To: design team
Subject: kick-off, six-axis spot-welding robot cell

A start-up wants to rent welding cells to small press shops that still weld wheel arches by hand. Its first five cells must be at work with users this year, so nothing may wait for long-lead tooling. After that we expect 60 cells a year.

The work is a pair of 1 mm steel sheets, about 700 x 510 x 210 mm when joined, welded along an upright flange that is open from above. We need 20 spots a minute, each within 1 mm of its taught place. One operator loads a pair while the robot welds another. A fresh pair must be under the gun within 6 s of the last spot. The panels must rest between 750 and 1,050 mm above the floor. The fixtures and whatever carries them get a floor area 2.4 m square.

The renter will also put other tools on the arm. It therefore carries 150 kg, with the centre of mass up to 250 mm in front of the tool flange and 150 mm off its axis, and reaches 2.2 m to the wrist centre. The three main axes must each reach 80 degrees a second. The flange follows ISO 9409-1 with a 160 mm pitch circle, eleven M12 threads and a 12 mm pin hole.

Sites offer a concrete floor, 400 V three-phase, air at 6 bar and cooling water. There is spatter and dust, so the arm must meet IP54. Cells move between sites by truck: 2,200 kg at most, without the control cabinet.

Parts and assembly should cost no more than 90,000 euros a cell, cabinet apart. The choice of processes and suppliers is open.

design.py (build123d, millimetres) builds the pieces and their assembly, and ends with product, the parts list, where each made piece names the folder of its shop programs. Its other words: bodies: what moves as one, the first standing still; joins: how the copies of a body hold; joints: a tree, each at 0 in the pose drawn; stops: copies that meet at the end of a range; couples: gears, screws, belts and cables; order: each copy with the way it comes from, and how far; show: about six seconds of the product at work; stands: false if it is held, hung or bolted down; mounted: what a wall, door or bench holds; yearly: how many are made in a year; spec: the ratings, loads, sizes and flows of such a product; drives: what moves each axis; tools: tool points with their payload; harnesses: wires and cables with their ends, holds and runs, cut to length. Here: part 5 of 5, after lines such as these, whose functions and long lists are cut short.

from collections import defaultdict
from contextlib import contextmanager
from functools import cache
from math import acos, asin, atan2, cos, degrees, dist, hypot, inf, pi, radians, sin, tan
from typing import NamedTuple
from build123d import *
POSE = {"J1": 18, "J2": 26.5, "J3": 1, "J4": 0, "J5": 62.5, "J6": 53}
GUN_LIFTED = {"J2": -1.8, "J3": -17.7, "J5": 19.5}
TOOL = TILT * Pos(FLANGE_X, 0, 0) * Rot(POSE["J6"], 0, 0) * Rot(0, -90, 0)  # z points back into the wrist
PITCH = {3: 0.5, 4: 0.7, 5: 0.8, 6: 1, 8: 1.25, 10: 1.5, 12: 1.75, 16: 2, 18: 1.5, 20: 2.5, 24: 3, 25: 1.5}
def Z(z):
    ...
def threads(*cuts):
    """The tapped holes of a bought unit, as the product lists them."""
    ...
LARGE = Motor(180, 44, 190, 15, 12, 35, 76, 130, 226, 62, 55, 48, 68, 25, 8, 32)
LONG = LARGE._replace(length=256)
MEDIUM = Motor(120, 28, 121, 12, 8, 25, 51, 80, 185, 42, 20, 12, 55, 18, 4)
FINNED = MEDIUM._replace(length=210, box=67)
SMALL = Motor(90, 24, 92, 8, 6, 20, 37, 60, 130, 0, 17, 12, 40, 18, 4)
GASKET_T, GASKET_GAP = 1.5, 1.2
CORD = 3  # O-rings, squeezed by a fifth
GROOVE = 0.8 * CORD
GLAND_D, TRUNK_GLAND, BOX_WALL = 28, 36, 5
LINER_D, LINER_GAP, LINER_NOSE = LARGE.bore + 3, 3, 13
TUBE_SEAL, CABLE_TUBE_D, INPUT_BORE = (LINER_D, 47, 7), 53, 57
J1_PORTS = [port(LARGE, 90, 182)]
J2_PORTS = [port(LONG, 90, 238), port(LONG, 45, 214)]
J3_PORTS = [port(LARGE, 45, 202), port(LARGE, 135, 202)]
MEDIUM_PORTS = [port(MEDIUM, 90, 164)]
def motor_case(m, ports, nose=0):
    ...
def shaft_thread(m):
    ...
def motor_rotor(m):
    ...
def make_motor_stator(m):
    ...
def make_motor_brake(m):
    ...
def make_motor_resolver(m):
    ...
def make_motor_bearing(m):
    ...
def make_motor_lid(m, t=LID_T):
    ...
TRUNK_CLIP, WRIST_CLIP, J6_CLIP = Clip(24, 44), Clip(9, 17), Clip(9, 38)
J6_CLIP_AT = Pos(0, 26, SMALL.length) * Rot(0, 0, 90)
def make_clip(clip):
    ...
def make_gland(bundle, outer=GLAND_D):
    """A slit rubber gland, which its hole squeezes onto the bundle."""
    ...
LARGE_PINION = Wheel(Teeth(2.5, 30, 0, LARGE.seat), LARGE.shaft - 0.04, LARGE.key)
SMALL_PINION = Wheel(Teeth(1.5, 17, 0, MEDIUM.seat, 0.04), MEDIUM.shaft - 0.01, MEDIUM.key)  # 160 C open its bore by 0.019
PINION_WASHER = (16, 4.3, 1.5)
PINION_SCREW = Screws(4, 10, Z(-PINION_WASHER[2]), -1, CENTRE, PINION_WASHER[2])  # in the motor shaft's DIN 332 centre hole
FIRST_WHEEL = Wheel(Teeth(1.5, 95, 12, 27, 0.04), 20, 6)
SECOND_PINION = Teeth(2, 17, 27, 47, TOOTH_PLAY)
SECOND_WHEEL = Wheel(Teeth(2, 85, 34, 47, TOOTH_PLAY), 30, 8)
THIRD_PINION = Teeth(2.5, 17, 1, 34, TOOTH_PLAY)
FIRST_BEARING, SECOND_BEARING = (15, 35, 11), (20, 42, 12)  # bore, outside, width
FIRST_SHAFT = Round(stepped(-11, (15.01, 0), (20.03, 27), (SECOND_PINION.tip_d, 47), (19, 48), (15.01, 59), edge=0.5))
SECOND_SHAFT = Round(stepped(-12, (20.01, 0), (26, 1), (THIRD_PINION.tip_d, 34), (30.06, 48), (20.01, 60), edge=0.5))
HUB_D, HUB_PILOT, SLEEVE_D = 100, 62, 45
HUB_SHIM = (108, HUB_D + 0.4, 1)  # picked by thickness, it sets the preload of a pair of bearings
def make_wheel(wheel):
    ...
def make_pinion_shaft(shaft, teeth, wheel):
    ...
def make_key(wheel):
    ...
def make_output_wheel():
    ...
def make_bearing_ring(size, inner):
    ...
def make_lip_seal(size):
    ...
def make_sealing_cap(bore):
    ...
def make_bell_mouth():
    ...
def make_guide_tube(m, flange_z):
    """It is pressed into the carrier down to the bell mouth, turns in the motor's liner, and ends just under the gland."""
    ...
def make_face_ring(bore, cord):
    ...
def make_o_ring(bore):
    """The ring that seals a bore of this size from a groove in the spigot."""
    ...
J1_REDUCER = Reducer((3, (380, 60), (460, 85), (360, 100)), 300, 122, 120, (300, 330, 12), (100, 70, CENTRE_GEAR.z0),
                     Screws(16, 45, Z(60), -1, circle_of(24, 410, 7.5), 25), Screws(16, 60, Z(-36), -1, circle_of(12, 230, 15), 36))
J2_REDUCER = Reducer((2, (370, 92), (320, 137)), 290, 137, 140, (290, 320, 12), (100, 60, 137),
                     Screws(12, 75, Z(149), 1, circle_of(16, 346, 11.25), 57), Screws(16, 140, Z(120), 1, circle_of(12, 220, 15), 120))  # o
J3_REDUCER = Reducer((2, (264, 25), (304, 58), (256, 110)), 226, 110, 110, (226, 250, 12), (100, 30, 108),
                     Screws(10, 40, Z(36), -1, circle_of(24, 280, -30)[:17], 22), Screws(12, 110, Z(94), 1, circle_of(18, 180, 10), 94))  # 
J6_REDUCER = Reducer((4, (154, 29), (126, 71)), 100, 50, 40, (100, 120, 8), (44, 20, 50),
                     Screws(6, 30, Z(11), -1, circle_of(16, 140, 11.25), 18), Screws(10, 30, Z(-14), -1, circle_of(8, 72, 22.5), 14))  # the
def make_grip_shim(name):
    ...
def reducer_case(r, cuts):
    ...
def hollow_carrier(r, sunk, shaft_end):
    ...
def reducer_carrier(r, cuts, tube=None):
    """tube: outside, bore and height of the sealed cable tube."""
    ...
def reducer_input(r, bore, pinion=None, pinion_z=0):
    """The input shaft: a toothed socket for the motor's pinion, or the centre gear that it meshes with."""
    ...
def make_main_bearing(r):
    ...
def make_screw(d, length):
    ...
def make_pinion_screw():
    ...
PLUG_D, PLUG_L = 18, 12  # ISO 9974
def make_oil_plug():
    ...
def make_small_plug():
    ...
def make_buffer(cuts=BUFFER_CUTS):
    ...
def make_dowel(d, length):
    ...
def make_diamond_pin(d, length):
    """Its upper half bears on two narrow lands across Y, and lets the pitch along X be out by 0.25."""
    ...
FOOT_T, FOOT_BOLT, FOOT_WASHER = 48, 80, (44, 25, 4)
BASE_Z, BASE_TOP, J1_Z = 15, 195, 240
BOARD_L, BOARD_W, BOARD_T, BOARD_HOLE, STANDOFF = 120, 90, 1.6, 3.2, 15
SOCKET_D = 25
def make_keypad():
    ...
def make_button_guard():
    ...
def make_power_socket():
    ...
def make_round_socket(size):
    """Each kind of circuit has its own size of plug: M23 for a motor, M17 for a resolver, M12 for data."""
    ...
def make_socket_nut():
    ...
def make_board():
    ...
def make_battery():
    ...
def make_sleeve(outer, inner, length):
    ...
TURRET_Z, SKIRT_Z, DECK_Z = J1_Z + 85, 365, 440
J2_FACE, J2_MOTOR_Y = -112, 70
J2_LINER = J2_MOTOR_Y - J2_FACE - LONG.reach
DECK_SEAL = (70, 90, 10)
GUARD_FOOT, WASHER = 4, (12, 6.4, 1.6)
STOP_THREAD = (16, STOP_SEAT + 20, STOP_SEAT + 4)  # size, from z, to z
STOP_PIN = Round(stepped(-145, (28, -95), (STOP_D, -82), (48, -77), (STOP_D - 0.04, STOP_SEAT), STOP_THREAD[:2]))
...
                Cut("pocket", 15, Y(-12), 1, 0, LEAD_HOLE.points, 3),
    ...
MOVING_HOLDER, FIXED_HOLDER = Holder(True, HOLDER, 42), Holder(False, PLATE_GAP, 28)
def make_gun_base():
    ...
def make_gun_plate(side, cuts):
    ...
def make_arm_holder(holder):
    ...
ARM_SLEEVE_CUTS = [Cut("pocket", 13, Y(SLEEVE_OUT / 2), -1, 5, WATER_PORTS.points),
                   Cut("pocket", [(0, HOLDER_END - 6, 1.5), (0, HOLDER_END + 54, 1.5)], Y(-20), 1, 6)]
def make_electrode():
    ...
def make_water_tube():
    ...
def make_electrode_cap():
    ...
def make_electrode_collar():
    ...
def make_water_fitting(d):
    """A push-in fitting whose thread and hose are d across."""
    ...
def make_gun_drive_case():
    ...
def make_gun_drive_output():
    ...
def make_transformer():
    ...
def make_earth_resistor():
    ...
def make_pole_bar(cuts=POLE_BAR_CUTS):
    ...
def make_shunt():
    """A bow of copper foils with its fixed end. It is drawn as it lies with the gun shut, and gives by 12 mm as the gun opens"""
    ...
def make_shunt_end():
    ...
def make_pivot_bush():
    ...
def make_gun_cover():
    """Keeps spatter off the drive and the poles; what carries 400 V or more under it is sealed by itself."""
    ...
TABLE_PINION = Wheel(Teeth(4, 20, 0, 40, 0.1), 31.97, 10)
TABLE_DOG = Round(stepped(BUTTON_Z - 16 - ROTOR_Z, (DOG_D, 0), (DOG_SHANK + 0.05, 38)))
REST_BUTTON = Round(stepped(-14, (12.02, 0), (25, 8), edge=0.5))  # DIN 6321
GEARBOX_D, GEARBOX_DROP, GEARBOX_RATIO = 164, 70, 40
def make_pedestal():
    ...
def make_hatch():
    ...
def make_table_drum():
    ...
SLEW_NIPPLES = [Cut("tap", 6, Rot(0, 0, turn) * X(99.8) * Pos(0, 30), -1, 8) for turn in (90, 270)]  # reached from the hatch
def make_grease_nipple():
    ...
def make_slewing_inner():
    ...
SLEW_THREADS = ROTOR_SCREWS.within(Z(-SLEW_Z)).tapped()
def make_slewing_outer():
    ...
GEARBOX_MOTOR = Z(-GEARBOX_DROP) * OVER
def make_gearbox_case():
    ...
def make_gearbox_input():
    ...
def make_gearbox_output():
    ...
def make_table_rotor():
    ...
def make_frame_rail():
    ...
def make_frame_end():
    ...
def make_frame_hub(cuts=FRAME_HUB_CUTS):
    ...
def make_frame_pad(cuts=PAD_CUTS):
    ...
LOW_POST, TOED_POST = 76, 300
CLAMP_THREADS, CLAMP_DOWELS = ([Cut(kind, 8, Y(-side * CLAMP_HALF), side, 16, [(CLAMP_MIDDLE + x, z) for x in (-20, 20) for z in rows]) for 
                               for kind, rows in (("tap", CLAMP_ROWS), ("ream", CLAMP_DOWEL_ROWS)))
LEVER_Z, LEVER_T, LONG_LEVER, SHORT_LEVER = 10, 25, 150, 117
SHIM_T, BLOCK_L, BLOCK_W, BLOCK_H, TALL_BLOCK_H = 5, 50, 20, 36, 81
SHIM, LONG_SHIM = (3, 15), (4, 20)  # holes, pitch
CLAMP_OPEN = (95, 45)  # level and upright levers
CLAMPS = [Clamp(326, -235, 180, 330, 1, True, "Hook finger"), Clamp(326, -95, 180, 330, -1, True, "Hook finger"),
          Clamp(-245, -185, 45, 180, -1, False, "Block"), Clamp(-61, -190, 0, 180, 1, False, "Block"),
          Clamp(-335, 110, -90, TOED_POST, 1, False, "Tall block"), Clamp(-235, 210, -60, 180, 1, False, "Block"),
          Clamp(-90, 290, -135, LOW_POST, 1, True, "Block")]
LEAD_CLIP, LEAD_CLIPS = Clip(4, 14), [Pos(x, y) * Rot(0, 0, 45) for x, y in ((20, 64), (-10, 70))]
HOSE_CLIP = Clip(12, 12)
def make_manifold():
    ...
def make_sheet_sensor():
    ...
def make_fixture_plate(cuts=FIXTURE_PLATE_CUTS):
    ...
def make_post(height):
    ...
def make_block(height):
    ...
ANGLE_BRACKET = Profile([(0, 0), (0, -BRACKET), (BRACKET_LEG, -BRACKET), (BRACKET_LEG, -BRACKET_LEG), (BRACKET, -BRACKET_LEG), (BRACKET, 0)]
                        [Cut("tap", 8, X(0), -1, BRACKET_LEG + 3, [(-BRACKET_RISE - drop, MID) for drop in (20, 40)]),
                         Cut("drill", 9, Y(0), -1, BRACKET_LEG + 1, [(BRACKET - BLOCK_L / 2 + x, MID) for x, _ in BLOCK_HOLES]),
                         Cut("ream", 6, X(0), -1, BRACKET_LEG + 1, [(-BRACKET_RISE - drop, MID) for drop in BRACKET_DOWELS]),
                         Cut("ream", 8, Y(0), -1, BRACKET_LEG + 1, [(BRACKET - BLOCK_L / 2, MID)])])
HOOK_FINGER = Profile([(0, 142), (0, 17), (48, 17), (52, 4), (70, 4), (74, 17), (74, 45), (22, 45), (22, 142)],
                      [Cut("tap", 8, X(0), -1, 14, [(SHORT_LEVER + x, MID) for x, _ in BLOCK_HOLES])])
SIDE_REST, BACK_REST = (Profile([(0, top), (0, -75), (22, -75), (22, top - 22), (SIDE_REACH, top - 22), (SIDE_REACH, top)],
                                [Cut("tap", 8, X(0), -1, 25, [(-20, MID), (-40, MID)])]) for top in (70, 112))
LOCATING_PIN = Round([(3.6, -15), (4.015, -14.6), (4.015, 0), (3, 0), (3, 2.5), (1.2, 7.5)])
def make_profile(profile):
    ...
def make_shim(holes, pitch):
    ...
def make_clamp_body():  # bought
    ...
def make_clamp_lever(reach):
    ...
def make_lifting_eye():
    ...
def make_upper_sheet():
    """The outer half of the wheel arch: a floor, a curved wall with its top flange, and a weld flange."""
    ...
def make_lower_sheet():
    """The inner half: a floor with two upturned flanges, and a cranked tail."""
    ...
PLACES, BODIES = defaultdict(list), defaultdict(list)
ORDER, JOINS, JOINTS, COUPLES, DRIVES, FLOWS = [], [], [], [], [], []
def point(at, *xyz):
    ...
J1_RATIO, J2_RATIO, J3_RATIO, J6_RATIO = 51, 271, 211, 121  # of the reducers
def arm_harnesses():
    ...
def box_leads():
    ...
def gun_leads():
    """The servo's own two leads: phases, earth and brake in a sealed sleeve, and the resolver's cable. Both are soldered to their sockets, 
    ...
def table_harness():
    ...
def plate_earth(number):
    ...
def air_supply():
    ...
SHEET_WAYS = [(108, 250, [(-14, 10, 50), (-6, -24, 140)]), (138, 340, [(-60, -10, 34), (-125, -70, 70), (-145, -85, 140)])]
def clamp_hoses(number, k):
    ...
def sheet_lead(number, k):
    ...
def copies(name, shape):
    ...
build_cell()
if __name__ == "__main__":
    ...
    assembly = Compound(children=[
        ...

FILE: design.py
        *copies("Measuring board", make_board()),  # Measuring board
        *copies("Brake board", make_board()),  # Brake board
        *copies("Battery", make_battery()),  # Battery
        *copies("Power socket", make_power_socket()),  # Power socket
        *copies("Signal socket", make_round_socket(12)),  # Signal socket
        *copies("Keypad", make_keypad()),  # Keypad
        *copies("Button guard", make_button_guard()),  # Button guard
        *copies("Socket nut", make_socket_nut()),  # Socket nut
        *copies("Trunk clip", make_clip(TRUNK_CLIP)),  # Trunk clip
        *copies("Wrist clip", make_clip(WRIST_CLIP)),  # Wrist clip
        *copies("J6 clip", make_clip(J6_CLIP)),  # J6 clip
        *copies("Turret", make_turret()),  # Turret
        *copies("Stop pin", make_round(STOP_PIN)),  # Stop pin
        *copies("Stop sleeve", make_sleeve(*STOP_SLEEVE)),  # Stop sleeve
        *copies("Cable mast", make_cable_mast()),  # Cable mast
        *copies("Cable guard", make_cable_guard()),  # Cable guard
        *copies("Washer", make_sleeve(*WASHER)),  # Washer
        *copies("Upper arm", make_upper_arm()),  # Upper arm
        *copies("Arm clamp", make_arm_clamp()),  # Arm clamp
        *copies("Buffer", make_buffer()),  # Buffer
        *copies("Shoulder stopper", make_window_stopper(ARM_WINDOWS[0])),  # Shoulder stopper
        *copies("Elbow stopper", make_window_stopper(ARM_WINDOWS[1])),  # Elbow stopper
        *copies("Hatch stopper", make_hatch_stopper()),  # Hatch stopper

        *copies("Elbow housing", make_elbow_housing()),  # Elbow housing
        *copies("Elbow gear cover", make_elbow_gear_cover()),  # Elbow gear cover
        *copies("Elbow cap", make_elbow_cap()),  # Elbow cap
        *copies("Elbow gasket", make_elbow_gasket()),  # Elbow gasket
        *copies("Forearm tube", make_forearm_tube()),  # Forearm tube
        *copies("Cable sleeve", make_round(CABLE_SLEEVE)),  # Cable sleeve
        *copies("Wrist housing", make_wrist_housing()),  # Wrist housing
        *copies("Wrist gear cover", make_wrist_gear_cover()),  # Wrist gear cover
        *copies("Wrist cable cover", make_wrist_cable_cover()),  # Wrist cable cover
        *copies("Wrist gasket", make_wrist_gasket()),  # Wrist gasket
        *copies("Tilt body", make_tilt_body()),  # Tilt body
        *copies("Tilt cap", make_tilt_cap()),  # Tilt cap
        *copies("Tilt gasket", make_tilt_gasket()),  # Tilt gasket
        *copies("Trunnion", make_round(TRUNNION, TRUNNION_CUTS)),  # Trunnion
        *copies("Hub shim", make_sleeve(*HUB_SHIM)),  # Hub shim
        *copies("Tool flange", make_round(TOOL_FLANGE, TOOL_FLANGE_CUTS)),  # Tool flange
        *copies("Large pinion", make_wheel(LARGE_PINION)),  # Large pinion
        *copies("Small pinion", make_wheel(SMALL_PINION)),  # Small pinion
        *copies("Pinion washer", make_sleeve(*PINION_WASHER)),  # Pinion washer
        *copies("Pinion screw", make_pinion_screw()),  # Pinion screw
        *copies("First wheel", make_wheel(FIRST_WHEEL)),  # First wheel
        *copies("Second wheel", make_wheel(SECOND_WHEEL)),  # Second wheel
        *copies("Output wheel", make_output_wheel()),  # Output wheel
        *copies("First shaft", make_pinion_shaft(FIRST_SHAFT, SECOND_PINION, FIRST_WHEEL)),  # First shaft
        *copies("Second shaft", make_pinion_shaft(SECOND_SHAFT, THIRD_PINION, SECOND_WHEEL)),  # Second shaft
        *copies("First key", make_key(FIRST_WHEEL)),  # First key
        *copies("Second key", make_key(SECOND_WHEEL)),  # Second key
        *copies("First bearing outer", make_bearing_ring(FIRST_BEARING, False)),  # First bearing outer
        *copies("First bearing inner", make_bearing_ring(FIRST_BEARING, True)),  # First bearing inner
        *copies("Second bearing outer", make_bearing_ring(SECOND_BEARING, False)),  # Second bearing outer
        *copies("Second bearing inner", make_bearing_ring(SECOND_BEARING, True)),  # Second bearing inner
        *copies("Nose bearing outer", make_bearing_ring(NOSE_BEARING, False)),  # Nose bearing outer
        *copies("Nose bearing inner", make_bearing_ring(NOSE_BEARING, True)),  # Nose bearing inner
        *copies("Tail bearing outer", make_bearing_ring(TAIL_BEARING, False)),  # Tail bearing outer
        *copies("Tail bearing inner", make_bearing_ring(TAIL_BEARING, True)),  # Tail bearing inner
        *copies("Fork bearing outer", make_bearing_ring(FORK_BEARING, False)),  # Fork bearing outer
        *copies("Fork bearing inner", make_bearing_ring(FORK_BEARING, True)),  # Fork bearing inner
        *copies("J1 motor case", motor_case(LARGE, J1_PORTS)),  # J1 motor case
        *copies("J3 motor case", motor_case(LARGE, J3_PORTS, LINER_NOSE)),  # J3 motor case
        *copies("Large motor stator", make_motor_stator(LARGE)),  # Large motor stator
        *copies("Large motor rotor", motor_rotor(LARGE)),  # Large motor rotor
        *copies("Large motor brake", make_motor_brake(LARGE)),  # Large motor brake
        *copies("Large motor resolver", make_motor_resolver(LARGE)),  # Large motor resolver
        *copies("Large motor bearing", make_motor_bearing(LARGE)),  # Large motor bearing
        *copies("J2 motor case", motor_case(LONG, J2_PORTS, LINER_NOSE)),  # J2 motor case
        *copies("Long motor stator", make_motor_stator(LONG)),  # Long motor stator
        *copies("Long motor rotor", motor_rotor(LONG)),  # Long motor rotor
        *copies("Long motor brake", make_motor_brake(LONG)),  # Long motor brake
        *copies("Long motor resolver", make_motor_resolver(LONG)),  # Long motor resolver
        *copies("Long motor bearing", make_motor_bearing(LONG)),  # Long motor bearing
        *copies("Large motor lid", make_motor_lid(LARGE)),  # Large motor lid
        *copies("Large lid gasket", make_motor_lid(LARGE, GASKET_T)),  # Large lid gasket
        *copies("Medium motor case", motor_case(MEDIUM, MEDIUM_PORTS)),  # Medium motor case
        *copies("J4 motor case", motor_case(FINNED, MEDIUM_PORTS)),  # J4 motor case
        *copies("Medium motor stator", make_motor_stator(MEDIUM)),  # Medium motor stator
        *copies("Medium motor rotor", motor_rotor(MEDIUM)),  # Medium motor rotor
        *copies("Medium motor brake", make_motor_brake(MEDIUM)),  # Medium motor brake
        *copies("Medium motor resolver", make_motor_resolver(MEDIUM)),  # Medium motor resolver
        *copies("Medium motor bearing", make_motor_bearing(MEDIUM)),  # Medium motor bearing
        *copies("Medium motor lid", make_motor_lid(MEDIUM)),  # Medium motor lid
        *copies("Medium lid gasket", make_motor_lid(MEDIUM, GASKET_T)),  # Medium lid gasket
        *copies("Small motor case", motor_case(SMALL, [])),  # Small motor case
        *copies("Small motor stator", make_motor_stator(SMALL)),  # Small motor stator
        *copies("Small motor rotor", motor_rotor(SMALL)),  # Small motor rotor
        *copies("Small motor brake", make_motor_brake(SMALL)),  # Small motor brake
        *copies("Small motor resolver", make_motor_resolver(SMALL)),  # Small motor resolver
        *copies("Small motor bearing", make_motor_bearing(SMALL)),  # Small motor bearing
        *copies("J1 reducer case", reducer_case(J1_REDUCER, [J1_REDUCER.case_screws.holes(), *J1_DRAIN_CUTS])),  # J1 reducer case
        *copies("J1 reducer carrier", reducer_carrier(J1_REDUCER, [J1_REDUCER.carrier_screws.tapped()], (DECK_SEAL[0], 60, DECK_Z - J1_Z))),  # J1 reducer carrier
        *copies("J1 reducer input", reducer_input(J1_REDUCER, 72)),  # J1 reducer input
        *copies("J1 reducer bearing", make_main_bearing(J1_REDUCER)),  # J1 reducer bearing
        *copies("J2 reducer case", reducer_case(J2_REDUCER, [J2_REDUCER.case_screws.tapped()])),  # J2 reducer case
        *copies("J2 reducer carrier", hollow_carrier(J2_REDUCER, 17, J2_LINER)),  # J2 reducer carrier
        *copies("J2 reducer input", reducer_input(J2_REDUCER, INPUT_BORE, LARGE_PINION, J2_LINER)),  # J2 reducer input
        *copies("J2 reducer bearing", make_main_bearing(J2_REDUCER)),  # J2 reducer bearing
        *copies("J3 reducer case", reducer_case(J3_REDUCER, J3_REDUCER.case_screws.sunk(12))),  # J3 reducer case
        *copies("J3 reducer carrier", hollow_carrier(J3_REDUCER, 16, J3_LINER)),  # J3 reducer carrier
        *copies("J3 reducer input", reducer_input(J3_REDUCER, INPUT_BORE, LARGE_PINION, J3_LINER)),  # J3 reducer input
        *copies("J3 reducer bearing", make_main_bearing(J3_REDUCER)),  # J3 reducer bearing
        *copies("J2 case shim", make_grip_shim("J2 case shim")),  # J2 case shim
        *copies("J2 carrier shim", make_grip_shim("J2 carrier shim")),  # J2 carrier shim
        *copies("J3 case shim", make_grip_shim("J3 case shim")),  # J3 case shim
        *copies("J3 carrier shim", make_grip_shim("J3 carrier shim")),  # J3 carrier shim
        *copies("J6 reducer case", make_j6_reducer_case()),  # J6 reducer case
        *copies("J6 reducer carrier", reducer_carrier(J6_REDUCER, [J6_REDUCER.carrier_screws.tapped()])),  # J6 reducer carrier
        *copies("J6 reducer input", reducer_input(J6_REDUCER, 0, SMALL_PINION, J6_REDUCER.case[-1][1] - SMALL.reach)),  # J6 reducer input
        *copies("J6 reducer bearing", make_main_bearing(J6_REDUCER)),  # J6 reducer bearing
        *copies("Lip seal 300", make_lip_seal(J1_REDUCER.seal)),  # Lip seal 300
        *copies("Lip seal 290", make_lip_seal(J2_REDUCER.seal)),  # Lip seal 290
        *copies("Lip seal 226", make_lip_seal(J3_REDUCER.seal)),  # Lip seal 226
        *copies("Lip seal 170", make_lip_seal(NOSE_SEAL)),  # Lip seal 170
        *copies("Lip seal 100", make_lip_seal(FORK_SEAL)),  # Lip seal 100
        *copies("Lip seal 70", make_lip_seal(DECK_SEAL)),  # Lip seal 70
        *copies("Lip seal 45", make_lip_seal(SLEEVE_SEAL)),  # Lip seal 45
        *copies("Oil plug", make_oil_plug()),  # Oil plug
        *copies("Small oil plug", make_small_plug()),  # Small oil plug
        *copies("Sealing cap 45", make_sealing_cap(SLEEVE_D)),  # Sealing cap 45
        *copies("Sealing cap 32", make_sealing_cap(LARGE.bore)),  # Sealing cap 32
        *copies("Tube seal", make_lip_seal(TUBE_SEAL)),  # Tube seal
        *copies("Bell mouth", make_bell_mouth()),  # Bell mouth
        *copies("J2 guide tube", make_guide_tube(LONG, J2_MOTOR_Y - J2_FACE)),  # J2 guide tube
        *copies("J3 guide tube", make_guide_tube(LARGE, J3_MOTOR_Y - J3_FACE)),  # J3 guide tube
        *copies("O-ring 360", make_o_ring(J1_REDUCER.spigot)),  # O-ring 360
        *copies("O-ring 320", make_o_ring(J2_REDUCER.spigot)),  # O-ring 320
        *copies("O-ring 256", make_o_ring(J3_REDUCER.spigot)),  # O-ring 256
        *copies("O-ring 126", make_o_ring(J6_REDUCER.spigot)),  # O-ring 126
        *copies("O-ring 130", make_o_ring(LARGE.spigot)),  # O-ring 130
        *copies("O-ring 80", make_o_ring(MEDIUM.spigot)),  # O-ring 80
        *copies("O-ring 60", make_o_ring(SMALL.spigot)),  # O-ring 60
        *copies("Gland 24", make_gland(24, TRUNK_GLAND)),  # Gland 24
        *copies("Gland 20", make_gland(20, LARGE.bore)),  # Gland 20
        *copies("Gland 19", make_gland(19)),  # Gland 19
        *copies("Gland 17", make_gland(17)),  # Gland 17
        *copies("Gland 13", make_gland(13)),  # Gland 13
        *copies("Gland 11", make_gland(11)),  # Gland 11
        *copies("Gland 9", make_gland(9)),  # Gland 9
        *copies("Gun adapter", make_round(ADAPTER, ADAPTER_CUTS)),  # Gun adapter
        *copies("Gun base", make_gun_base()),  # Gun base
        *copies("Gun rear plate", make_gun_plate(REAR_PLATE, REAR_PLATE_CUTS)),  # Gun rear plate
        *copies("Gun front plate", make_gun_plate(FRONT_PLATE, FRONT_PLATE_CUTS)),  # Gun front plate
        *copies("Gun cover", make_gun_cover()),  # Gun cover
        *copies("Fixed holder", make_arm_holder(FIXED_HOLDER)),  # Fixed holder
        *copies("Moving holder", make_arm_holder(MOVING_HOLDER)),  # Moving holder
        *copies("Arm sleeve", make_round(ARM_SLEEVE, ARM_SLEEVE_CUTS)),  # Arm sleeve
        *copies("Gun arm", make_round(GUN_ARM, GUN_ARM_CUTS)),  # Gun arm
        *copies("Water plug", make_round(WATER_PLUG, WATER_PLUG_CUTS)),  # Water plug
        *copies("Water tube", make_water_tube()),  # Water tube
        *copies("Water fitting", make_water_fitting(6)),  # Water fitting
        *copies("Wide water fitting", make_water_fitting(10)),  # Wide water fitting
        *copies("Electrode", make_electrode()),  # Electrode
        *copies("Electrode collar", make_electrode_collar()),  # Electrode collar
        *copies("Electrode ring", make_face_ring(*ELECTRODE_RING)),  # Electrode ring
        *copies("Electrode cap", make_electrode_cap()),  # Electrode cap
        *copies("Fixed pivot", make_round(FIXED_PIVOT)),  # Fixed pivot
        *copies("Jaw pin", make_round(JAW_PIN)),  # Jaw pin
        *copies("Bus bar", make_round(BUS_BAR)),  # Bus bar
        *copies("Pole bar", make_pole_bar()),  # Pole bar
        *copies("Bar bush", make_round(BAR_BUSH)),  # Bar bush
        *copies("Pivot bush", make_pivot_bush()),  # Pivot bush
        *copies("Gun drive case", make_gun_drive_case()),  # Gun drive case
        *copies("Gun drive output", make_gun_drive_output()),  # Gun drive output
        *copies("Transformer", make_transformer()),  # Transformer
        *copies("Earth resistor", make_earth_resistor()),  # Earth resistor
        *copies("Shunt", make_shunt()),  # Shunt
        *copies("Shunt end", make_shunt_end()),  # Shunt end
        *copies("Pedestal", make_pedestal()),  # Pedestal
        *copies("Hatch", make_hatch()),  # Hatch
        *copies("Table drum", make_table_drum()),  # Table drum
        *copies("Slewing ring inner", make_slewing_inner()),  # Slewing ring inner
        *copies("Slewing ring outer", make_slewing_outer()),  # Slewing ring outer
        *copies("Grease nipple", make_grease_nipple()),  # Grease nipple
        *copies("Table gearbox case", make_gearbox_case()),  # Table gearbox case
        *copies("Table gearbox input", make_gearbox_input()),  # Table gearbox input
        *copies("Table gearbox output", make_gearbox_output()),  # Table gearbox output
        *copies("Table pinion", make_wheel(TABLE_PINION)),  # Table pinion
        *copies("Table rotor", make_table_rotor()),  # Table rotor
        *copies("Table dog", make_round(TABLE_DOG)),  # Table dog
        *copies("Rest button", make_round(REST_BUTTON)),  # Rest button
        *copies("Frame hub", make_frame_hub()),  # Frame hub
        *copies("Frame rail", make_frame_rail()),  # Frame rail
        *copies("Frame end", make_frame_end()),  # Frame end
        *copies("Frame pad", make_frame_pad()),  # Frame pad
        *copies("Fixture plate", make_fixture_plate()),  # Fixture plate
        *copies("Lifting eye", make_lifting_eye()),  # Lifting eye
        *copies("Post 76", make_post(LOW_POST)),  # Post 76
        *copies("Post 180", make_post(180)),  # Post 180
        *copies("Post 210", make_post(210)),  # Post 210
        *copies("Post 300", make_post(TOED_POST)),  # Post 300
        *copies("Post 330", make_post(330)),  # Post 330
        *copies("Angle bracket", make_profile(ANGLE_BRACKET)),  # Angle bracket
        *copies("Hook finger", make_profile(HOOK_FINGER)),  # Hook finger
        *copies("Side rest", make_profile(SIDE_REST)),  # Side rest
        *copies("Back rest", make_profile(BACK_REST)),  # Back rest
        *copies("Block", make_block(BLOCK_H)),  # Block
        *copies("Tall block", make_block(TALL_BLOCK_H)),  # Tall block
        *copies("Shim", make_shim(*SHIM)),  # Shim
        *copies("Long shim", make_shim(*LONG_SHIM)),  # Long shim
        *copies("Locating pin", make_round(LOCATING_PIN)),  # Locating pin
        *copies("Clamp body", make_clamp_body()),  # Clamp body
        *copies("Long clamp lever", make_clamp_lever(LONG_LEVER)),  # Long clamp lever
        *copies("Short clamp lever", make_clamp_lever(SHORT_LEVER)),  # Short clamp lever
        *copies("Manifold", make_manifold()),  # Manifold
        *copies("Sheet sensor", make_sheet_sensor()),  # Sheet sensor
        *copies("Hose clip", make_clip(HOSE_CLIP)),  # Hose clip
        *copies("Lead clip", make_clip(LEAD_CLIP)),  # Lead clip
        *copies("Air coupling", make_round_socket(23)),  # Air coupling
        *copies("Motor socket", make_round_socket(23)),  # Motor socket
        *copies("Resolver socket", make_round_socket(17)),  # Resolver socket
        *copies("Sensor socket", make_round_socket(12)),  # Sensor socket
        *copies("Upper sheet", make_upper_sheet()),  # Upper sheet
        *copies("Lower sheet", make_lower_sheet()),  # Lower sheet
        *copies("Diamond pin 10", make_diamond_pin(10, 24)),  # Diamond pin 10
        *copies("Diamond pin 12", make_diamond_pin(12, 30)),  # Diamond pin 12
        *copies("Diamond pin 16", make_diamond_pin(16, 40)),  # Diamond pin 16
        *copies("Screw M3x6", make_screw(3, 6)),  # Screw M3x6
        *copies("Screw M4x8", make_screw(4, 8)),  # Screw M4x8
        *copies("Screw M4x25", make_screw(4, 25)),  # Screw M4x25
        *copies("Screw M5x8", make_screw(5, 8)),  # Screw M5x8
        *copies("Screw M5x10", make_screw(5, 10)),  # Screw M5x10
        *copies("Screw M5x12", make_screw(5, 12)),  # Screw M5x12
        *copies("Screw M5x20", make_screw(5, 20)),  # Screw M5x20
        *copies("Screw M5x25", make_screw(5, 25)),  # Screw M5x25
        *copies("Screw M6x12", make_screw(6, 12)),  # Screw M6x12
        *copies("Screw M6x16", make_screw(6, 16)),  # Screw M6x16
        *copies("Screw M6x20", make_screw(6, 20)),  # Screw M6x20
        *copies("Screw M6x30", make_screw(6, 30)),  # Screw M6x30
        *copies("Screw M6x45", make_screw(6, 45)),  # Screw M6x45
        *copies("Screw M6x55", make_screw(6, 55)),  # Screw M6x55
        *copies("Screw M6x60", make_screw(6, 60)),  # Screw M6x60
        *copies("Screw M8x12", make_screw(8, 12)),  # Screw M8x12
        *copies("Screw M8x20", make_screw(8, 20)),  # Screw M8x20
        *copies("Screw M8x25", make_screw(8, 25)),  # Screw M8x25
        *copies("Screw M8x30", make_screw(8, 30)),  # Screw M8x30
        *copies("Screw M8x35", make_screw(8, 35)),  # Screw M8x35
        *copies("Screw M8x40", make_screw(8, 40)),  # Screw M8x40
        *copies("Screw M8x70", make_screw(8, 70)),  # Screw M8x70
        *copies("Screw M8x80", make_screw(8, 80)),  # Screw M8x80
        *copies("Screw M10x30", make_screw(10, 30)),  # Screw M10x30
        *copies("Screw M10x40", make_screw(10, 40)),  # Screw M10x40
        *copies("Screw M10x55", make_screw(10, 55)),  # Screw M10x55
        *copies("Screw M10x75", make_screw(10, 75)),  # Screw M10x75
        *copies("Screw M12x25", make_screw(12, 25)),  # Screw M12x25
        *copies("Screw M12x35", make_screw(12, 35)),  # Screw M12x35
        *copies("Screw M12x40", make_screw(12, 40)),  # Screw M12x40
        *copies("Screw M12x60", make_screw(12, 60)),  # Screw M12x60
        *copies("Screw M12x75", make_screw(12, 75)),  # Screw M12x75
        *copies("Screw M12x90", make_screw(12, 90)),  # Screw M12x90
        *copies("Screw M12x110", make_screw(12, 110)),  # Screw M12x110
        *copies("Screw M16x45", make_screw(16, 45)),  # Screw M16x45
        *copies("Screw M16x60", make_screw(16, 60)),  # Screw M16x60
        *copies("Screw M16x140", make_screw(16, 140)),  # Screw M16x140
        *copies("Dowel 6x32", make_dowel(6, 32)),  # Dowel 6x32
        *copies("Dowel 8x20", make_dowel(8, 20)),  # Dowel 8x20
        *copies("Dowel 8x24", make_dowel(8, 24)),  # Dowel 8x24
        *copies("Dowel 8x32", make_dowel(8, 32)),  # Dowel 8x32
        *copies("Dowel 10x24", make_dowel(10, 24)),  # Dowel 10x24
        *copies("Dowel 12x20", make_dowel(12, 20)),  # Dowel 12x20
        *copies("Dowel 12x30", make_dowel(12, 30)),  # Dowel 12x30
        *copies("Dowel 16x40", make_dowel(16, 40)),  # Dowel 16x40
    ])

S235, IRON, A356, ALU, ALU_SHEET = "mild steel S235", "ductile iron", "aluminium A356", "aluminium 6061-T6", "aluminium 5052-H32"
ALLOY, GEAR_STEEL, HARD_ALU = "alloy steel 42CrMo4", "case-hardening steel 16MnCr5", "aluminium 7075-T6"
HARD_COPPER = "copper CuCrZr"
ORANGE, YELLOW, GREY, SLATE, DARK, BLACK = "#c8702e paint", "#b4aa14 paint", "#a2a2b4 paint", "#7a768c paint", "#303034 paint", "black plastic"
LARGE_SERVO = "hollow-shaft servo motor 400 V 5 kW, 30 Nm and 16 A at stall, 3500 rpm at most, with 24 V brake and resolver"
LONG_SERVO = "hollow-shaft servo motor 400 V 7 kW, 35 Nm and 23 A at stall, 4200 rpm at most, with 24 V brake and resolver"
MEDIUM_SERVO = "servo motor 400 V 2.2 kW 7 Nm with 24 V brake and resolver"
SMALL_SERVO = "servo motor 400 V 1.3 kW 4 Nm with 24 V brake and resolver"
GUN_SERVO = "servo actuator 400 V 0.6 kW, IP65, with cycloidal reducer 161:1 of 154 mm, brake and resolver"
SHUNT = "flexible laminated copper shunt 480 mm2, press-welded ends for M8"
WELD_SUPPLY = "water-cooled gun transformer with rectifier, 1 kHz, 500 V to 8 V, 32 kVA at 50% duty, potted to IP65, case on the earth pin of its socket"
J1_GEARING, J2_GEARING, J3_GEARING = (f"hollow cycloidal reducer {ratio}:1 with main bearings" for ratio in (J1_RATIO, J2_RATIO, J3_RATIO))
J6_GEARING = f"cycloidal reducer {J6_RATIO}:1 with main bearings"
TABLE_GEARING = f"planetary gearbox {GEARBOX_RATIO}:1"
SLEWING_RING = "crossed-roller slewing bearing with outer teeth, module 4"
AIR_CLAMP = "pneumatic toggle clamp, cylinder size 50, 6 bar, with inductive switches for open and shut"
PAINTED_OVER = [screws.name for screws in (J1_REDUCER.case_screws, J2_REDUCER.case_screws, J3_REDUCER.case_screws, J5_COVER_SCREWS, CABLE_COVER_SCREWS)]
SOCKET_THREAD = {"male": True, "d": SOCKET_D, "pitch": 1.5, "from": [0, 0, 0], "to": [0, 0, -22]}
FITTING_MALE, WIDE_FITTING_MALE = (dict(SOCKET_THREAD, d=d, pitch=PITCH[d], to=[0, 0, -length]) for d, length in FITTING_THREAD.items())
STOP_MALE = {"male": True, "d": STOP_THREAD[0], "pitch": PITCH[STOP_THREAD[0]], "from": [0, 0, STOP_THREAD[1]], "to": [0, 0, STOP_THREAD[2]]}


def made(folder, material, finish, **words):
    return {"folder": folder, "material": material, "finish": finish, **words}


def bought(name, finish=None, grams=None, **words):
    return {"bought": name, **{key: value for key, value in (("finish", finish), ("grams", grams)) if value}, **words}


def rubber(name):
    return bought(name, "black rubber", material="rubber NBR")


def lip_seal(size, kind="DIN 3760"):
    return rubber("{} shaft lip seal {} x {} x {} NBR".format(kind, *size))


def o_ring(bore):
    return rubber(f"ORING {bore - 2 * GROOVE:g}x{CORD}")


# The gun opens and leaves the seam straight upward, the arm stands aside while the table turns, and the gun closes on the next pair of sheets.
AT_SEAM = dict.fromkeys(POSE, 0)
OVER_SEAM = AT_SEAM | {"J2": -0.8, "J3": -2.7, "J5": 3.5}
OVER_CLAMPS = AT_SEAM | GUN_LIFTED
ASIDE = {"J1": -50, "J2": -30, "J3": -8, "J4": 70, "J5": -15, "J6": -140}
SHOW = [({"gun": GUN_OPEN}, 0.2), (OVER_SEAM, 0.2), (OVER_CLAMPS, 0.5), (ASIDE | {"table": 90}, 1.6), (OVER_CLAMPS | {"table": 180}, 1.6),
        (OVER_SEAM, 0.5), (AT_SEAM, 0.2), ({"gun": 0}, 0.2), ({f"clamp 1{k + 1}": CLAMP_OPEN[clamp.upright] for k, clamp in enumerate(CLAMPS)}, 1.2)]
KILOGRAMS = {"arm": 900, "riser": 220, "gun": 25, "turntable": 470, "fixtures": 250}

product = {
    "name": "Six-axis spot-welding robot cell",
    "yearly": 60,
    "pieces": {
        "Riser floor": made("riser_floor", S235, GREY),
        "Riser wall": made("riser_wall", S235, GREY),
        "Riser top": made("riser_top", S235, GREY),
        "Base": made("base", IRON, ORANGE),
        "Foot bolt": bought(f"ISO4017 M24x{FOOT_BOLT}"),
        "Foot washer": bought("ISO7089 M24"),
        "Box floor": made("box_floor", S235, ORANGE),
        "Box wall": made("box_wall", S235, ORANGE),
        "Box front": made("box_front", S235, ORANGE),
        "Box lid": made("box_lid", S235, ORANGE),
        "Box gasket": made("box_gasket", "foam", "black rubber"),
        "Box pillar": made("box_pillar", "free-cutting steel 11SMnPb30", "zinc steel"),
        "Standoff": bought(f"STANDOFF M3x{STANDOFF}"),
        "Measuring board": made("measuring_board", "FR4", "green plastic"),
        "Brake board": made("brake_board", "FR4", "green plastic"),
        "Battery": bought("lithium battery pack 3.6 V 5 Ah with protection and lead", "blue plastic", 60),
        "Power socket": bought("heavy-duty modular panel socket 500 V, 12 contacts of 40 A and 16 of 16 A", ORANGE, 380),
        "Signal socket": bought("M12 panel socket, 4 poles, B-coded, with M25 thread", "nickel", 70, threads=[SOCKET_THREAD]),
        "Keypad": bought("sealed keypad, 6 push buttons 24 V, IP65, with panel gasket", BLACK, 45),
        "Button guard": made("button_guard", "PA12", ORANGE),
        "Socket nut": bought("lock nut M25x1.5", "nickel", 12, threads=[dict(SOCKET_THREAD, male=False, to=[0, 0, 4])]),
        "Trunk clip": bought("hinged cable clamp 24 on a foot", BLACK, 20),
        "Wrist clip": bought("hinged cable clamp 9 on a short foot", BLACK, 4),
        "J6 clip": bought("hinged cable clamp 9 on a tall foot", BLACK, 7),
        "Turret": made("turret", IRON, ORANGE, threads=threads(STOP_SOCKET)),
        "Stop pin": made("stop_pin", ALLOY, ORANGE, threads=[STOP_MALE]),
        "Stop sleeve": bought("polyurethane buffer sleeve 34 x 27 x 50", "#c8702e rubber", 20, material="TPU"),
        "Cable mast": made("cable_mast", S235, "zinc steel"),
        "Cable guard": made("cable_guard", "PA12", ORANGE),
        "Washer": bought("ISO7089 M6"),
        "Upper arm": made("upper_arm", IRON, ORANGE),
        "Arm clamp": bought("hinged harness clamp 20 with threaded inserts", BLACK, 40, threads=threads(ARM_CLAMP_SCREWS.tapped()._replace(depth=14))),
        "Buffer": made("buffer", ALU_SHEET, ORANGE),
        "Shoulder stopper": made("shoulder_stopper", "rubber NBR", "#c8702e rubber"),
        "Elbow stopper": made("elbow_stopper", "rubber NBR", "#c8702e rubber"),
        "Hatch stopper": made("hatch_stopper", "rubber NBR", "#c8702e rubber"),
        "Elbow housing": made("elbow_housing", IRON, ORANGE),
        "Elbow gear cover": made("elbow_gear_cover", A356, ORANGE),
        "Elbow cap": made("elbow_cap", A356, ORANGE),
        "Elbow gasket": made("elbow_gasket", "rubber NBR", "black rubber"),
        "Forearm tube": made("forearm_tube", IRON, ORANGE),
        "Cable sleeve": made("cable_sleeve", "steel C45", "steel"),
        "Wrist housing": made("wrist_housing", A356, ORANGE),
        "Wrist gear cover": made("wrist_gear_cover", A356, ORANGE),
        "Wrist cable cover": made("wrist_cable_cover", A356, ORANGE),
        "Wrist gasket": made("wrist_gasket", "rubber NBR", "black rubber"),
        "Tilt body": made("tilt_body", IRON, ORANGE),
        "Tilt cap": made("tilt_cap", ALU_SHEET, ORANGE),
        "Tilt gasket": made("tilt_gasket", "rubber NBR", "black rubber"),
        "Trunnion": made("trunnion", ALLOY, "steel"),
        "Hub shim": made("hub_shim", "spring steel", "steel"),
        "Tool flange": made("tool_flange", ALLOY, "blackened steel"),
        "Large pinion": made("large_pinion", GEAR_STEEL, "steel"),
        "Small pinion": made("small_pinion", GEAR_STEEL, "steel"),
        "Pinion washer": bought("wide washer 4.3 x 16 x 1.5", "steel", 2),

        "Pinion screw": bought(f"ISO7380 M{PINION_SCREW.d}x{PINION_SCREW.length}"),
        "First wheel": made("first_wheel", GEAR_STEEL, "steel"),
        "Second wheel": made("second_wheel", GEAR_STEEL, "steel"),
        "Output wheel": made("output_wheel", GEAR_STEEL, "steel"),
        "First shaft": made("first_shaft", GEAR_STEEL, "steel"),
        "Second shaft": made("second_shaft", GEAR_STEEL, "steel"),
        "First key": bought("parallel key DIN 6885 6 x 6 x 14", "steel", 4),
        "Second key": bought("parallel key DIN 6885 8 x 7 x 12", "steel", 5),
        "First bearing outer": bought("roller bearing NJ 202, 15 x 35 x 11", "steel", 34),
        "First bearing inner": bought("roller bearing NJ 202, 15 x 35 x 11", "steel", 14),
        "Second bearing outer": bought("roller bearing NJ 1004, 20 x 42 x 12", "steel", 50),
        "Second bearing inner": bought("roller bearing NJ 1004, 20 x 42 x 12", "steel", 22),
        "Nose bearing outer": bought("taper roller bearing 32930, 150 x 210 x 38", "steel", 2500),
        "Nose bearing inner": bought("taper roller bearing 32930, 150 x 210 x 38", "steel", 1400),
        "Tail bearing outer": bought("taper roller bearing 32920, 100 x 140 x 25", "steel", 740),
        "Tail bearing inner": bought("taper roller bearing 32920, 100 x 140 x 25", "steel", 410),
        "Fork bearing outer": bought("angular contact bearing 71820, 100 x 125 x 13", "steel", 190),
        "Fork bearing inner": bought("angular contact bearing 71820, 100 x 125 x 13", "steel", 120),
        "J1 motor case": bought(LARGE_SERVO, ORANGE, 7000, threads=threads(LARGE.lid_screws.tapped())),
        "J3 motor case": bought(LARGE_SERVO, ORANGE, 7000, threads=threads(LARGE.lid_screws.tapped())),
        "Large motor stator": bought(LARGE_SERVO, "copper", 8000),
        "Large motor rotor": bought(LARGE_SERVO, "steel", 4700),
        "Large motor brake": bought(LARGE_SERVO, "blackened steel", 2800),
        "Large motor resolver": bought(LARGE_SERVO, "brass", 200),
        "Large motor bearing": bought(LARGE_SERVO, "steel", 200),
        "J2 motor case": bought(LONG_SERVO, ORANGE, 7800, threads=threads(LONG.lid_screws.tapped())),
        "Long motor stator": bought(LONG_SERVO, "copper", 9500),
        "Long motor rotor": bought(LONG_SERVO, "steel", 5400),
        "Long motor brake": bought(LONG_SERVO, "blackened steel", 3200),
        "Long motor resolver": bought(LONG_SERVO, "brass", 200),
        "Long motor bearing": bought(LONG_SERVO, "steel", 230),
        "Large motor lid": made("large_motor_lid", ALU_SHEET, ORANGE),
        "Large lid gasket": made("large_lid_gasket", "rubber NBR", "black rubber"),
        "Medium motor case": bought(MEDIUM_SERVO, ORANGE, 2400, threads=threads(MEDIUM.lid_screws.tapped())),
        "J4 motor case": bought(MEDIUM_SERVO, ORANGE, 2600, threads=threads(FINNED.lid_screws.tapped())),
        "Medium motor stator": bought(MEDIUM_SERVO, "copper", 2600),
        "Medium motor rotor": bought(MEDIUM_SERVO, "steel", 1700, threads=threads(shaft_thread(MEDIUM))),
        "Medium motor brake": bought(MEDIUM_SERVO, "blackened steel", 1100),
        "Medium motor resolver": bought(MEDIUM_SERVO, "brass", 90),
        "Medium motor bearing": bought(MEDIUM_SERVO, "steel", 90),
        "Medium motor lid": made("medium_motor_lid", ALU_SHEET, ORANGE),
        "Medium lid gasket": made("medium_lid_gasket", "rubber NBR", "black rubber"),
        "Small motor case": bought(SMALL_SERVO, "black paint", 1000, threads=threads(J6_CLIP.screw.within(J6_CLIP_AT).tapped())),
        "Small motor stator": bought(SMALL_SERVO, "copper", 1100),
        "Small motor rotor": bought(SMALL_SERVO, "steel", 900, threads=threads(shaft_thread(SMALL))),
        "Small motor brake": bought(SMALL_SERVO, "blackened steel", 500),
        "Small motor resolver": bought(SMALL_SERVO, "brass", 70),
        "Small motor bearing": bought(SMALL_SERVO, "steel", 70),
        "J1 reducer case": bought(J1_GEARING, ORANGE, 34000, threads=threads(J1_DRAIN_CUTS[1])),
        "J1 reducer carrier": bought(J1_GEARING, "steel", 42000, threads=threads(J1_REDUCER.carrier_screws.tapped())),
        "J1 reducer input": bought(J1_GEARING, "steel", 11000),
        "J1 reducer bearing": bought(J1_GEARING, "steel", 800),
        "J2 reducer case": bought(J2_GEARING, ORANGE, 24000, threads=threads(J2_REDUCER.case_screws.tapped())),
        "J2 reducer carrier": bought(J2_GEARING, "steel", 39000),
        "J2 reducer input": bought(J2_GEARING, "steel", 3000),
        "J2 reducer bearing": bought(J2_GEARING, "steel", 900),
        "J3 reducer case": bought(J3_GEARING, ORANGE, 14000),
        "J3 reducer carrier": bought(J3_GEARING, "steel", 24000),
        "J3 reducer input": bought(J3_GEARING, "steel", 2800),
        "J3 reducer bearing": bought(J3_GEARING, "steel", 600),
        "J2 case shim": bought("diamond-coated friction shim 370 x 322 x 0.1 with 16 holes of 13.5", "steel", 19),
        "J2 carrier shim": bought("diamond-coated friction shim 264 x 176 x 0.1 with 12 holes of 17.5", "steel", 22),
        "J3 case shim": bought("diamond-coated friction shim 304 x 258 x 0.1 with 17 holes of 11", "steel", 15),
        "J3 carrier shim": bought("diamond-coated friction shim 206 x 154 x 0.1 with 18 holes of 13.5", "steel", 10),
        "J6 reducer case": bought(J6_GEARING, ORANGE, 3400, threads=threads(SMALL.seating(Z(J6_REDUCER.case[-1][1]))[1], *J6_PLUGS)),
        "J6 reducer carrier": bought(J6_GEARING, "steel", 2500, threads=threads(J6_REDUCER.carrier_screws.tapped())),
        "J6 reducer input": bought(J6_GEARING, "steel", 280),
        "J6 reducer bearing": bought(J6_GEARING, "steel", 110),
        "Lip seal 300": lip_seal(J1_REDUCER.seal, "reducer's own"),
        "Lip seal 290": lip_seal(J2_REDUCER.seal, "reducer's own"),
        "Lip seal 226": lip_seal(J3_REDUCER.seal, "reducer's own"),
        "Lip seal 170": lip_seal(NOSE_SEAL),
        "Lip seal 100": lip_seal(FORK_SEAL),
        "Lip seal 70": lip_seal(DECK_SEAL),
        "Lip seal 45": lip_seal(SLEEVE_SEAL),
        "Oil plug": bought("screw plug M18x1.5 with captive NBR seal", "zinc steel", 36, threads=[{"male": True, "d": PLUG_D, "pitch": PITCH[PLUG_D], "from": [0, 0, 0], "to": [0, 0, -PLUG_L]}]),
        "Small oil plug": bought("socket screw plug M8 with sealing patch", "zinc steel", 2, threads=[dict(SOCKET_THREAD, d=8, pitch=PITCH[8], to=[0, 0, -8])]),
        "Sealing cap 45": rubber("end cap seal 45 x 7"),
        "Sealing cap 32": rubber("end cap seal 32 x 7"),
        "Tube seal": lip_seal(TUBE_SEAL),
        "Bell mouth": made("bell_mouth", "acetal (POM)", "white plastic"),
        "J2 guide tube": bought("PTFE tube, bore 28, wall 1.9, cut to 359", "white plastic", 138, material="PTFE"),
        "J3 guide tube": bought("PTFE tube, bore 28, wall 1.9, cut to 291", "white plastic", 112, material="PTFE"),
        "O-ring 360": o_ring(J1_REDUCER.spigot),
        "O-ring 320": o_ring(J2_REDUCER.spigot),
        "O-ring 256": o_ring(J3_REDUCER.spigot),
        "O-ring 126": o_ring(J6_REDUCER.spigot),
        "O-ring 130": o_ring(LARGE.spigot),
        "O-ring 80": o_ring(MEDIUM.spigot),
        "O-ring 60": o_ring(SMALL.spigot),
        "Gland 24": rubber("slit cable grommet 36 / 24"),
        "Gland 20": rubber("slit cable grommet 32 / 20"),
        "Gland 19": rubber("slit cable grommet 28 / 19"),
        "Gland 17": rubber("slit cable grommet 28 / 17"),
        "Gland 13": rubber("slit cable grommet 28 / 13"),
        "Gland 11": rubber("slit cable grommet 28 / 11"),
        "Gland 9": rubber("slit cable grommet 28 / 9"),
        "Gun adapter": made("gun_adapter", "steel C45", DARK),
        "Gun base": made("gun_base", S235, DARK),
        "Gun rear plate": made("gun_rear_plate", ALU, DARK),
        "Gun front plate": made("gun_front_plate", ALU, DARK),
        "Gun cover": made("gun_cover", "PA12", BLACK),
        "Fixed holder": made("fixed_holder", HARD_ALU, YELLOW),
        "Moving holder": made("moving_holder", HARD_ALU, YELLOW),
        "Arm sleeve": made("arm_sleeve", "phenolic laminate", "brown plastic"),
        "Gun arm": made("gun_arm", HARD_COPPER, "silver"),
        "Water plug": made("water_plug", "brass C360", "brass"),
        "Water tube": bought("PTFE cooling tube 6 x 4", "white plastic", 9, material="PTFE", flexible=True),
        "Water fitting": bought("brass push-in fitting M6 for 6 mm hose, with sealing ring", "nickel", 7, threads=[FITTING_MALE]),
        "Wide water fitting": bought("brass push-in fitting M10 for 10 mm hose, with sealing ring", "nickel", 15, threads=[WIDE_FITTING_MALE]),
        "Electrode": made("electrode", HARD_COPPER, "copper"),
        "Electrode collar": made("electrode_collar", "steel C45", "blackened steel"),
        "Electrode ring": bought("ORING {}x{}".format(*ELECTRODE_RING), "black rubber", material="rubber EPDM"),
        "Electrode cap": bought("male electrode cap 16 with 1:10 shank, CuCrZr", "copper", 17, material="copper"),
        "Fixed pivot": made("fixed_pivot", ALLOY, "blackened steel"),
        "Jaw pin": made("jaw_pin", ALLOY, "blackened steel"),
        "Bus bar": made("bus_bar", "copper", "copper"),
        "Pole bar": made("pole_bar", "copper", "copper"),
        "Bar bush": made("bar_bush", "phenolic laminate", "brown plastic"),
        "Pivot bush": bought("closed flanged plain bearing 30 x 36", "blackened steel", 160),
        "Gun drive case": bought(GUN_SERVO, "black paint", 8200),
        "Gun drive output": bought(GUN_SERVO, "steel", 2100),
        "Transformer": bought(WELD_SUPPLY, "black paint", 15000, threads=threads(*TRANSFORMER_THREADS)),
        "Earth resistor": bought("potted protective resistor 1 kilohm for a welding circuit, with two lugs", BLACK, 25),
        "Shunt": bought(SHUNT, "copper", 850, material="copper"),
        "Shunt end": bought(SHUNT, "copper", 165, material="copper", threads=threads(SHUNT_THREAD)),
        "Pedestal": made("pedestal", "cast iron", SLATE),
        "Hatch": made("hatch", S235, SLATE),
        "Table drum": made("table_drum", "cast iron", SLATE),
        "Slewing ring inner": bought(SLEWING_RING, "steel", 22000, threads=threads(*SLEW_NIPPLES)),
        "Slewing ring outer": bought(SLEWING_RING, "steel", 25000, threads=threads(SLEW_THREADS)),
        "Grease nipple": bought("grease nipple DIN 71412 M6", "zinc steel", 3, threads=[FITTING_MALE]),
        "Table gearbox case": bought(TABLE_GEARING, "black paint", 11000, threads=threads(MEDIUM.seating(GEARBOX_MOTOR)[1])),
        "Table gearbox input": bought(TABLE_GEARING, "steel", 350),
        "Table gearbox output": bought(TABLE_GEARING, "steel", 3500),
        "Table pinion": made("table_pinion", GEAR_STEEL, "steel"),
        "Table rotor": made("table_rotor", S235, GREY),
        "Table dog": made("table_dog", ALLOY, "steel"),
        "Rest button": bought("hardened rest button DIN 6321 25 x 8", "steel", 43),
        "Frame hub": made("frame_hub", S235, GREY),
        "Frame rail": made("frame_rail", S235, GREY),
        "Frame end": made("frame_end", S235, GREY),
        "Frame pad": made("frame_pad", S235, ORANGE),
        "Fixture plate": made("fixture_plate", ALU, "aluminium"),
        "Lifting eye": bought("lifting eye bolt DIN 580 M16", "zinc steel", 280, threads=[{"male": True, "d": 16, "pitch": 2, "from": [0, 0, 0], "to": [0, 0, -24]}]),
        "Post 76": made("post_76", "cast iron", GREY),
        "Post 180": made("post_180", "cast iron", GREY),
        "Post 210": made("post_210", "cast iron", GREY),
        "Post 300": made("post_300", "cast iron", GREY),
        "Post 330": made("post_330", "cast iron", GREY),
        "Angle bracket": made("angle_bracket", S235, "zinc steel"),
        "Hook finger": made("hook_finger", S235, "zinc steel"),
        "Side rest": made("side_rest", S235, "zinc steel"),
        "Back rest": made("back_rest", S235, "zinc steel"),
        "Block": made("block", "steel C45", "zinc steel"),
        "Tall block": made("tall_block", "steel C45", "zinc steel"),
        "Shim": made("shim", S235, "blackened steel"),
        "Long shim": made("long_shim", S235, "blackened steel"),
        "Locating pin": made("locating_pin", ALLOY, "blackened steel"),
        "Clamp body": bought(AIR_CLAMP, "#a4a4b6 paint", 2800, threads=threads(*CLAMP_THREADS)),
        "Long clamp lever": bought(AIR_CLAMP, "#c2c29a paint", 800),
        "Short clamp lever": bought(AIR_CLAMP, "#c2c29a paint", 700),
        "Manifold": bought("air manifold, two galleries of 7 outlets, push-in 6, with IO-Link module of 16 inputs 24 V", "aluminium", 950),
        "Sheet sensor": bought("weld-field immune inductive sensor 24 V, smooth barrel 8 x 30, flush, range 1.5, with lead", "nickel", 8),
        "Hose clip": bought("hose clamp 12 on a foot", BLACK, 4),
        "Lead clip": bought("cable clamp 4 on a foot", BLACK, 2),
        "Air coupling": bought("four-way air coupling with M25 thread, push-in 6", "nickel", 80, threads=[SOCKET_THREAD]),
        "Motor socket": bought("M23 power panel socket, 6 poles, 630 V, with M25 thread and potting cup", "nickel", 80, threads=[SOCKET_THREAD]),
        "Resolver socket": bought("M17 signal panel socket, 8 poles, with M25 thread", "nickel", 75, threads=[SOCKET_THREAD]),
        "Sensor socket": bought("M12 panel socket, 8 poles, A-coded, with M25 thread", "nickel", 70, threads=[SOCKET_THREAD]),
        "Upper sheet": bought("wheel arch, upper sheet", "#0c6e14 paint", 1800, prop=True),
        "Lower sheet": bought("wheel arch, lower sheet", "#8e1616 paint", 450, prop=True),
        "Diamond pin 10": bought("hardened and ground diamond dowel pin 10 x 24, shank p6", "steel", 12),
        "Diamond pin 12": bought("hardened and ground diamond dowel pin 12 x 30, shank p6", "steel", 21),
        "Diamond pin 16": bought("hardened and ground diamond dowel pin 16 x 40, shank p6", "steel", 50),
        **{name: bought(name.replace("Screw", "ISO4762"), ORANGE * (name in PAINTED_OVER)) for name in PLACES if name.startswith("Screw")},
        J6_REDUCER.case_screws.name: bought("ISO4762 M6x30 12.9"),
        **{name: bought(name.replace("Dowel", "ISO2338")) for name in PLACES if name.startswith("Dowel")},
    },
    "bodies": BODIES,
    "joins": JOINS,
    "joints": JOINTS,
    "couples": COUPLES,
    "stops": [{"joint": "table", "at": at, "between": ["Table dog-1", f"Rest button-{k}"]} for k, at in ((1, 0), (2, 180))],
    "drives": DRIVES,
    "tools": [{"on": "Tool flange-1", "at": point(TOOL, 0, 0, 0), "payload_kg": 150}],
    "harnesses": [*arm_harnesses(), *box_leads(), *gun_leads(), table_harness(), air_supply(), plate_earth(1), plate_earth(2),
                  *(sheet_lead(n, k) for n in (1, 2) for k in range(len(SHEET_WAYS))),
                  *(clamp_hoses(n, k) for n in (1, 2) for k in range(len(CLAMPS)))],
    "order": ORDER,
    "show": [{"move": move, "seconds": seconds} for move, seconds in SHOW],
    "spec": {"grams": 1000 * sum(KILOGRAMS.values()), "volts": 400, "watts": 3000, "mates": [["Tool flange-1", "PCD 160"]], "flows": FLOWS, "ip": 54},
    "stands": False,
    "mounted": [
        "Riser floor-1",
        "Pedestal-1",
    ],
}
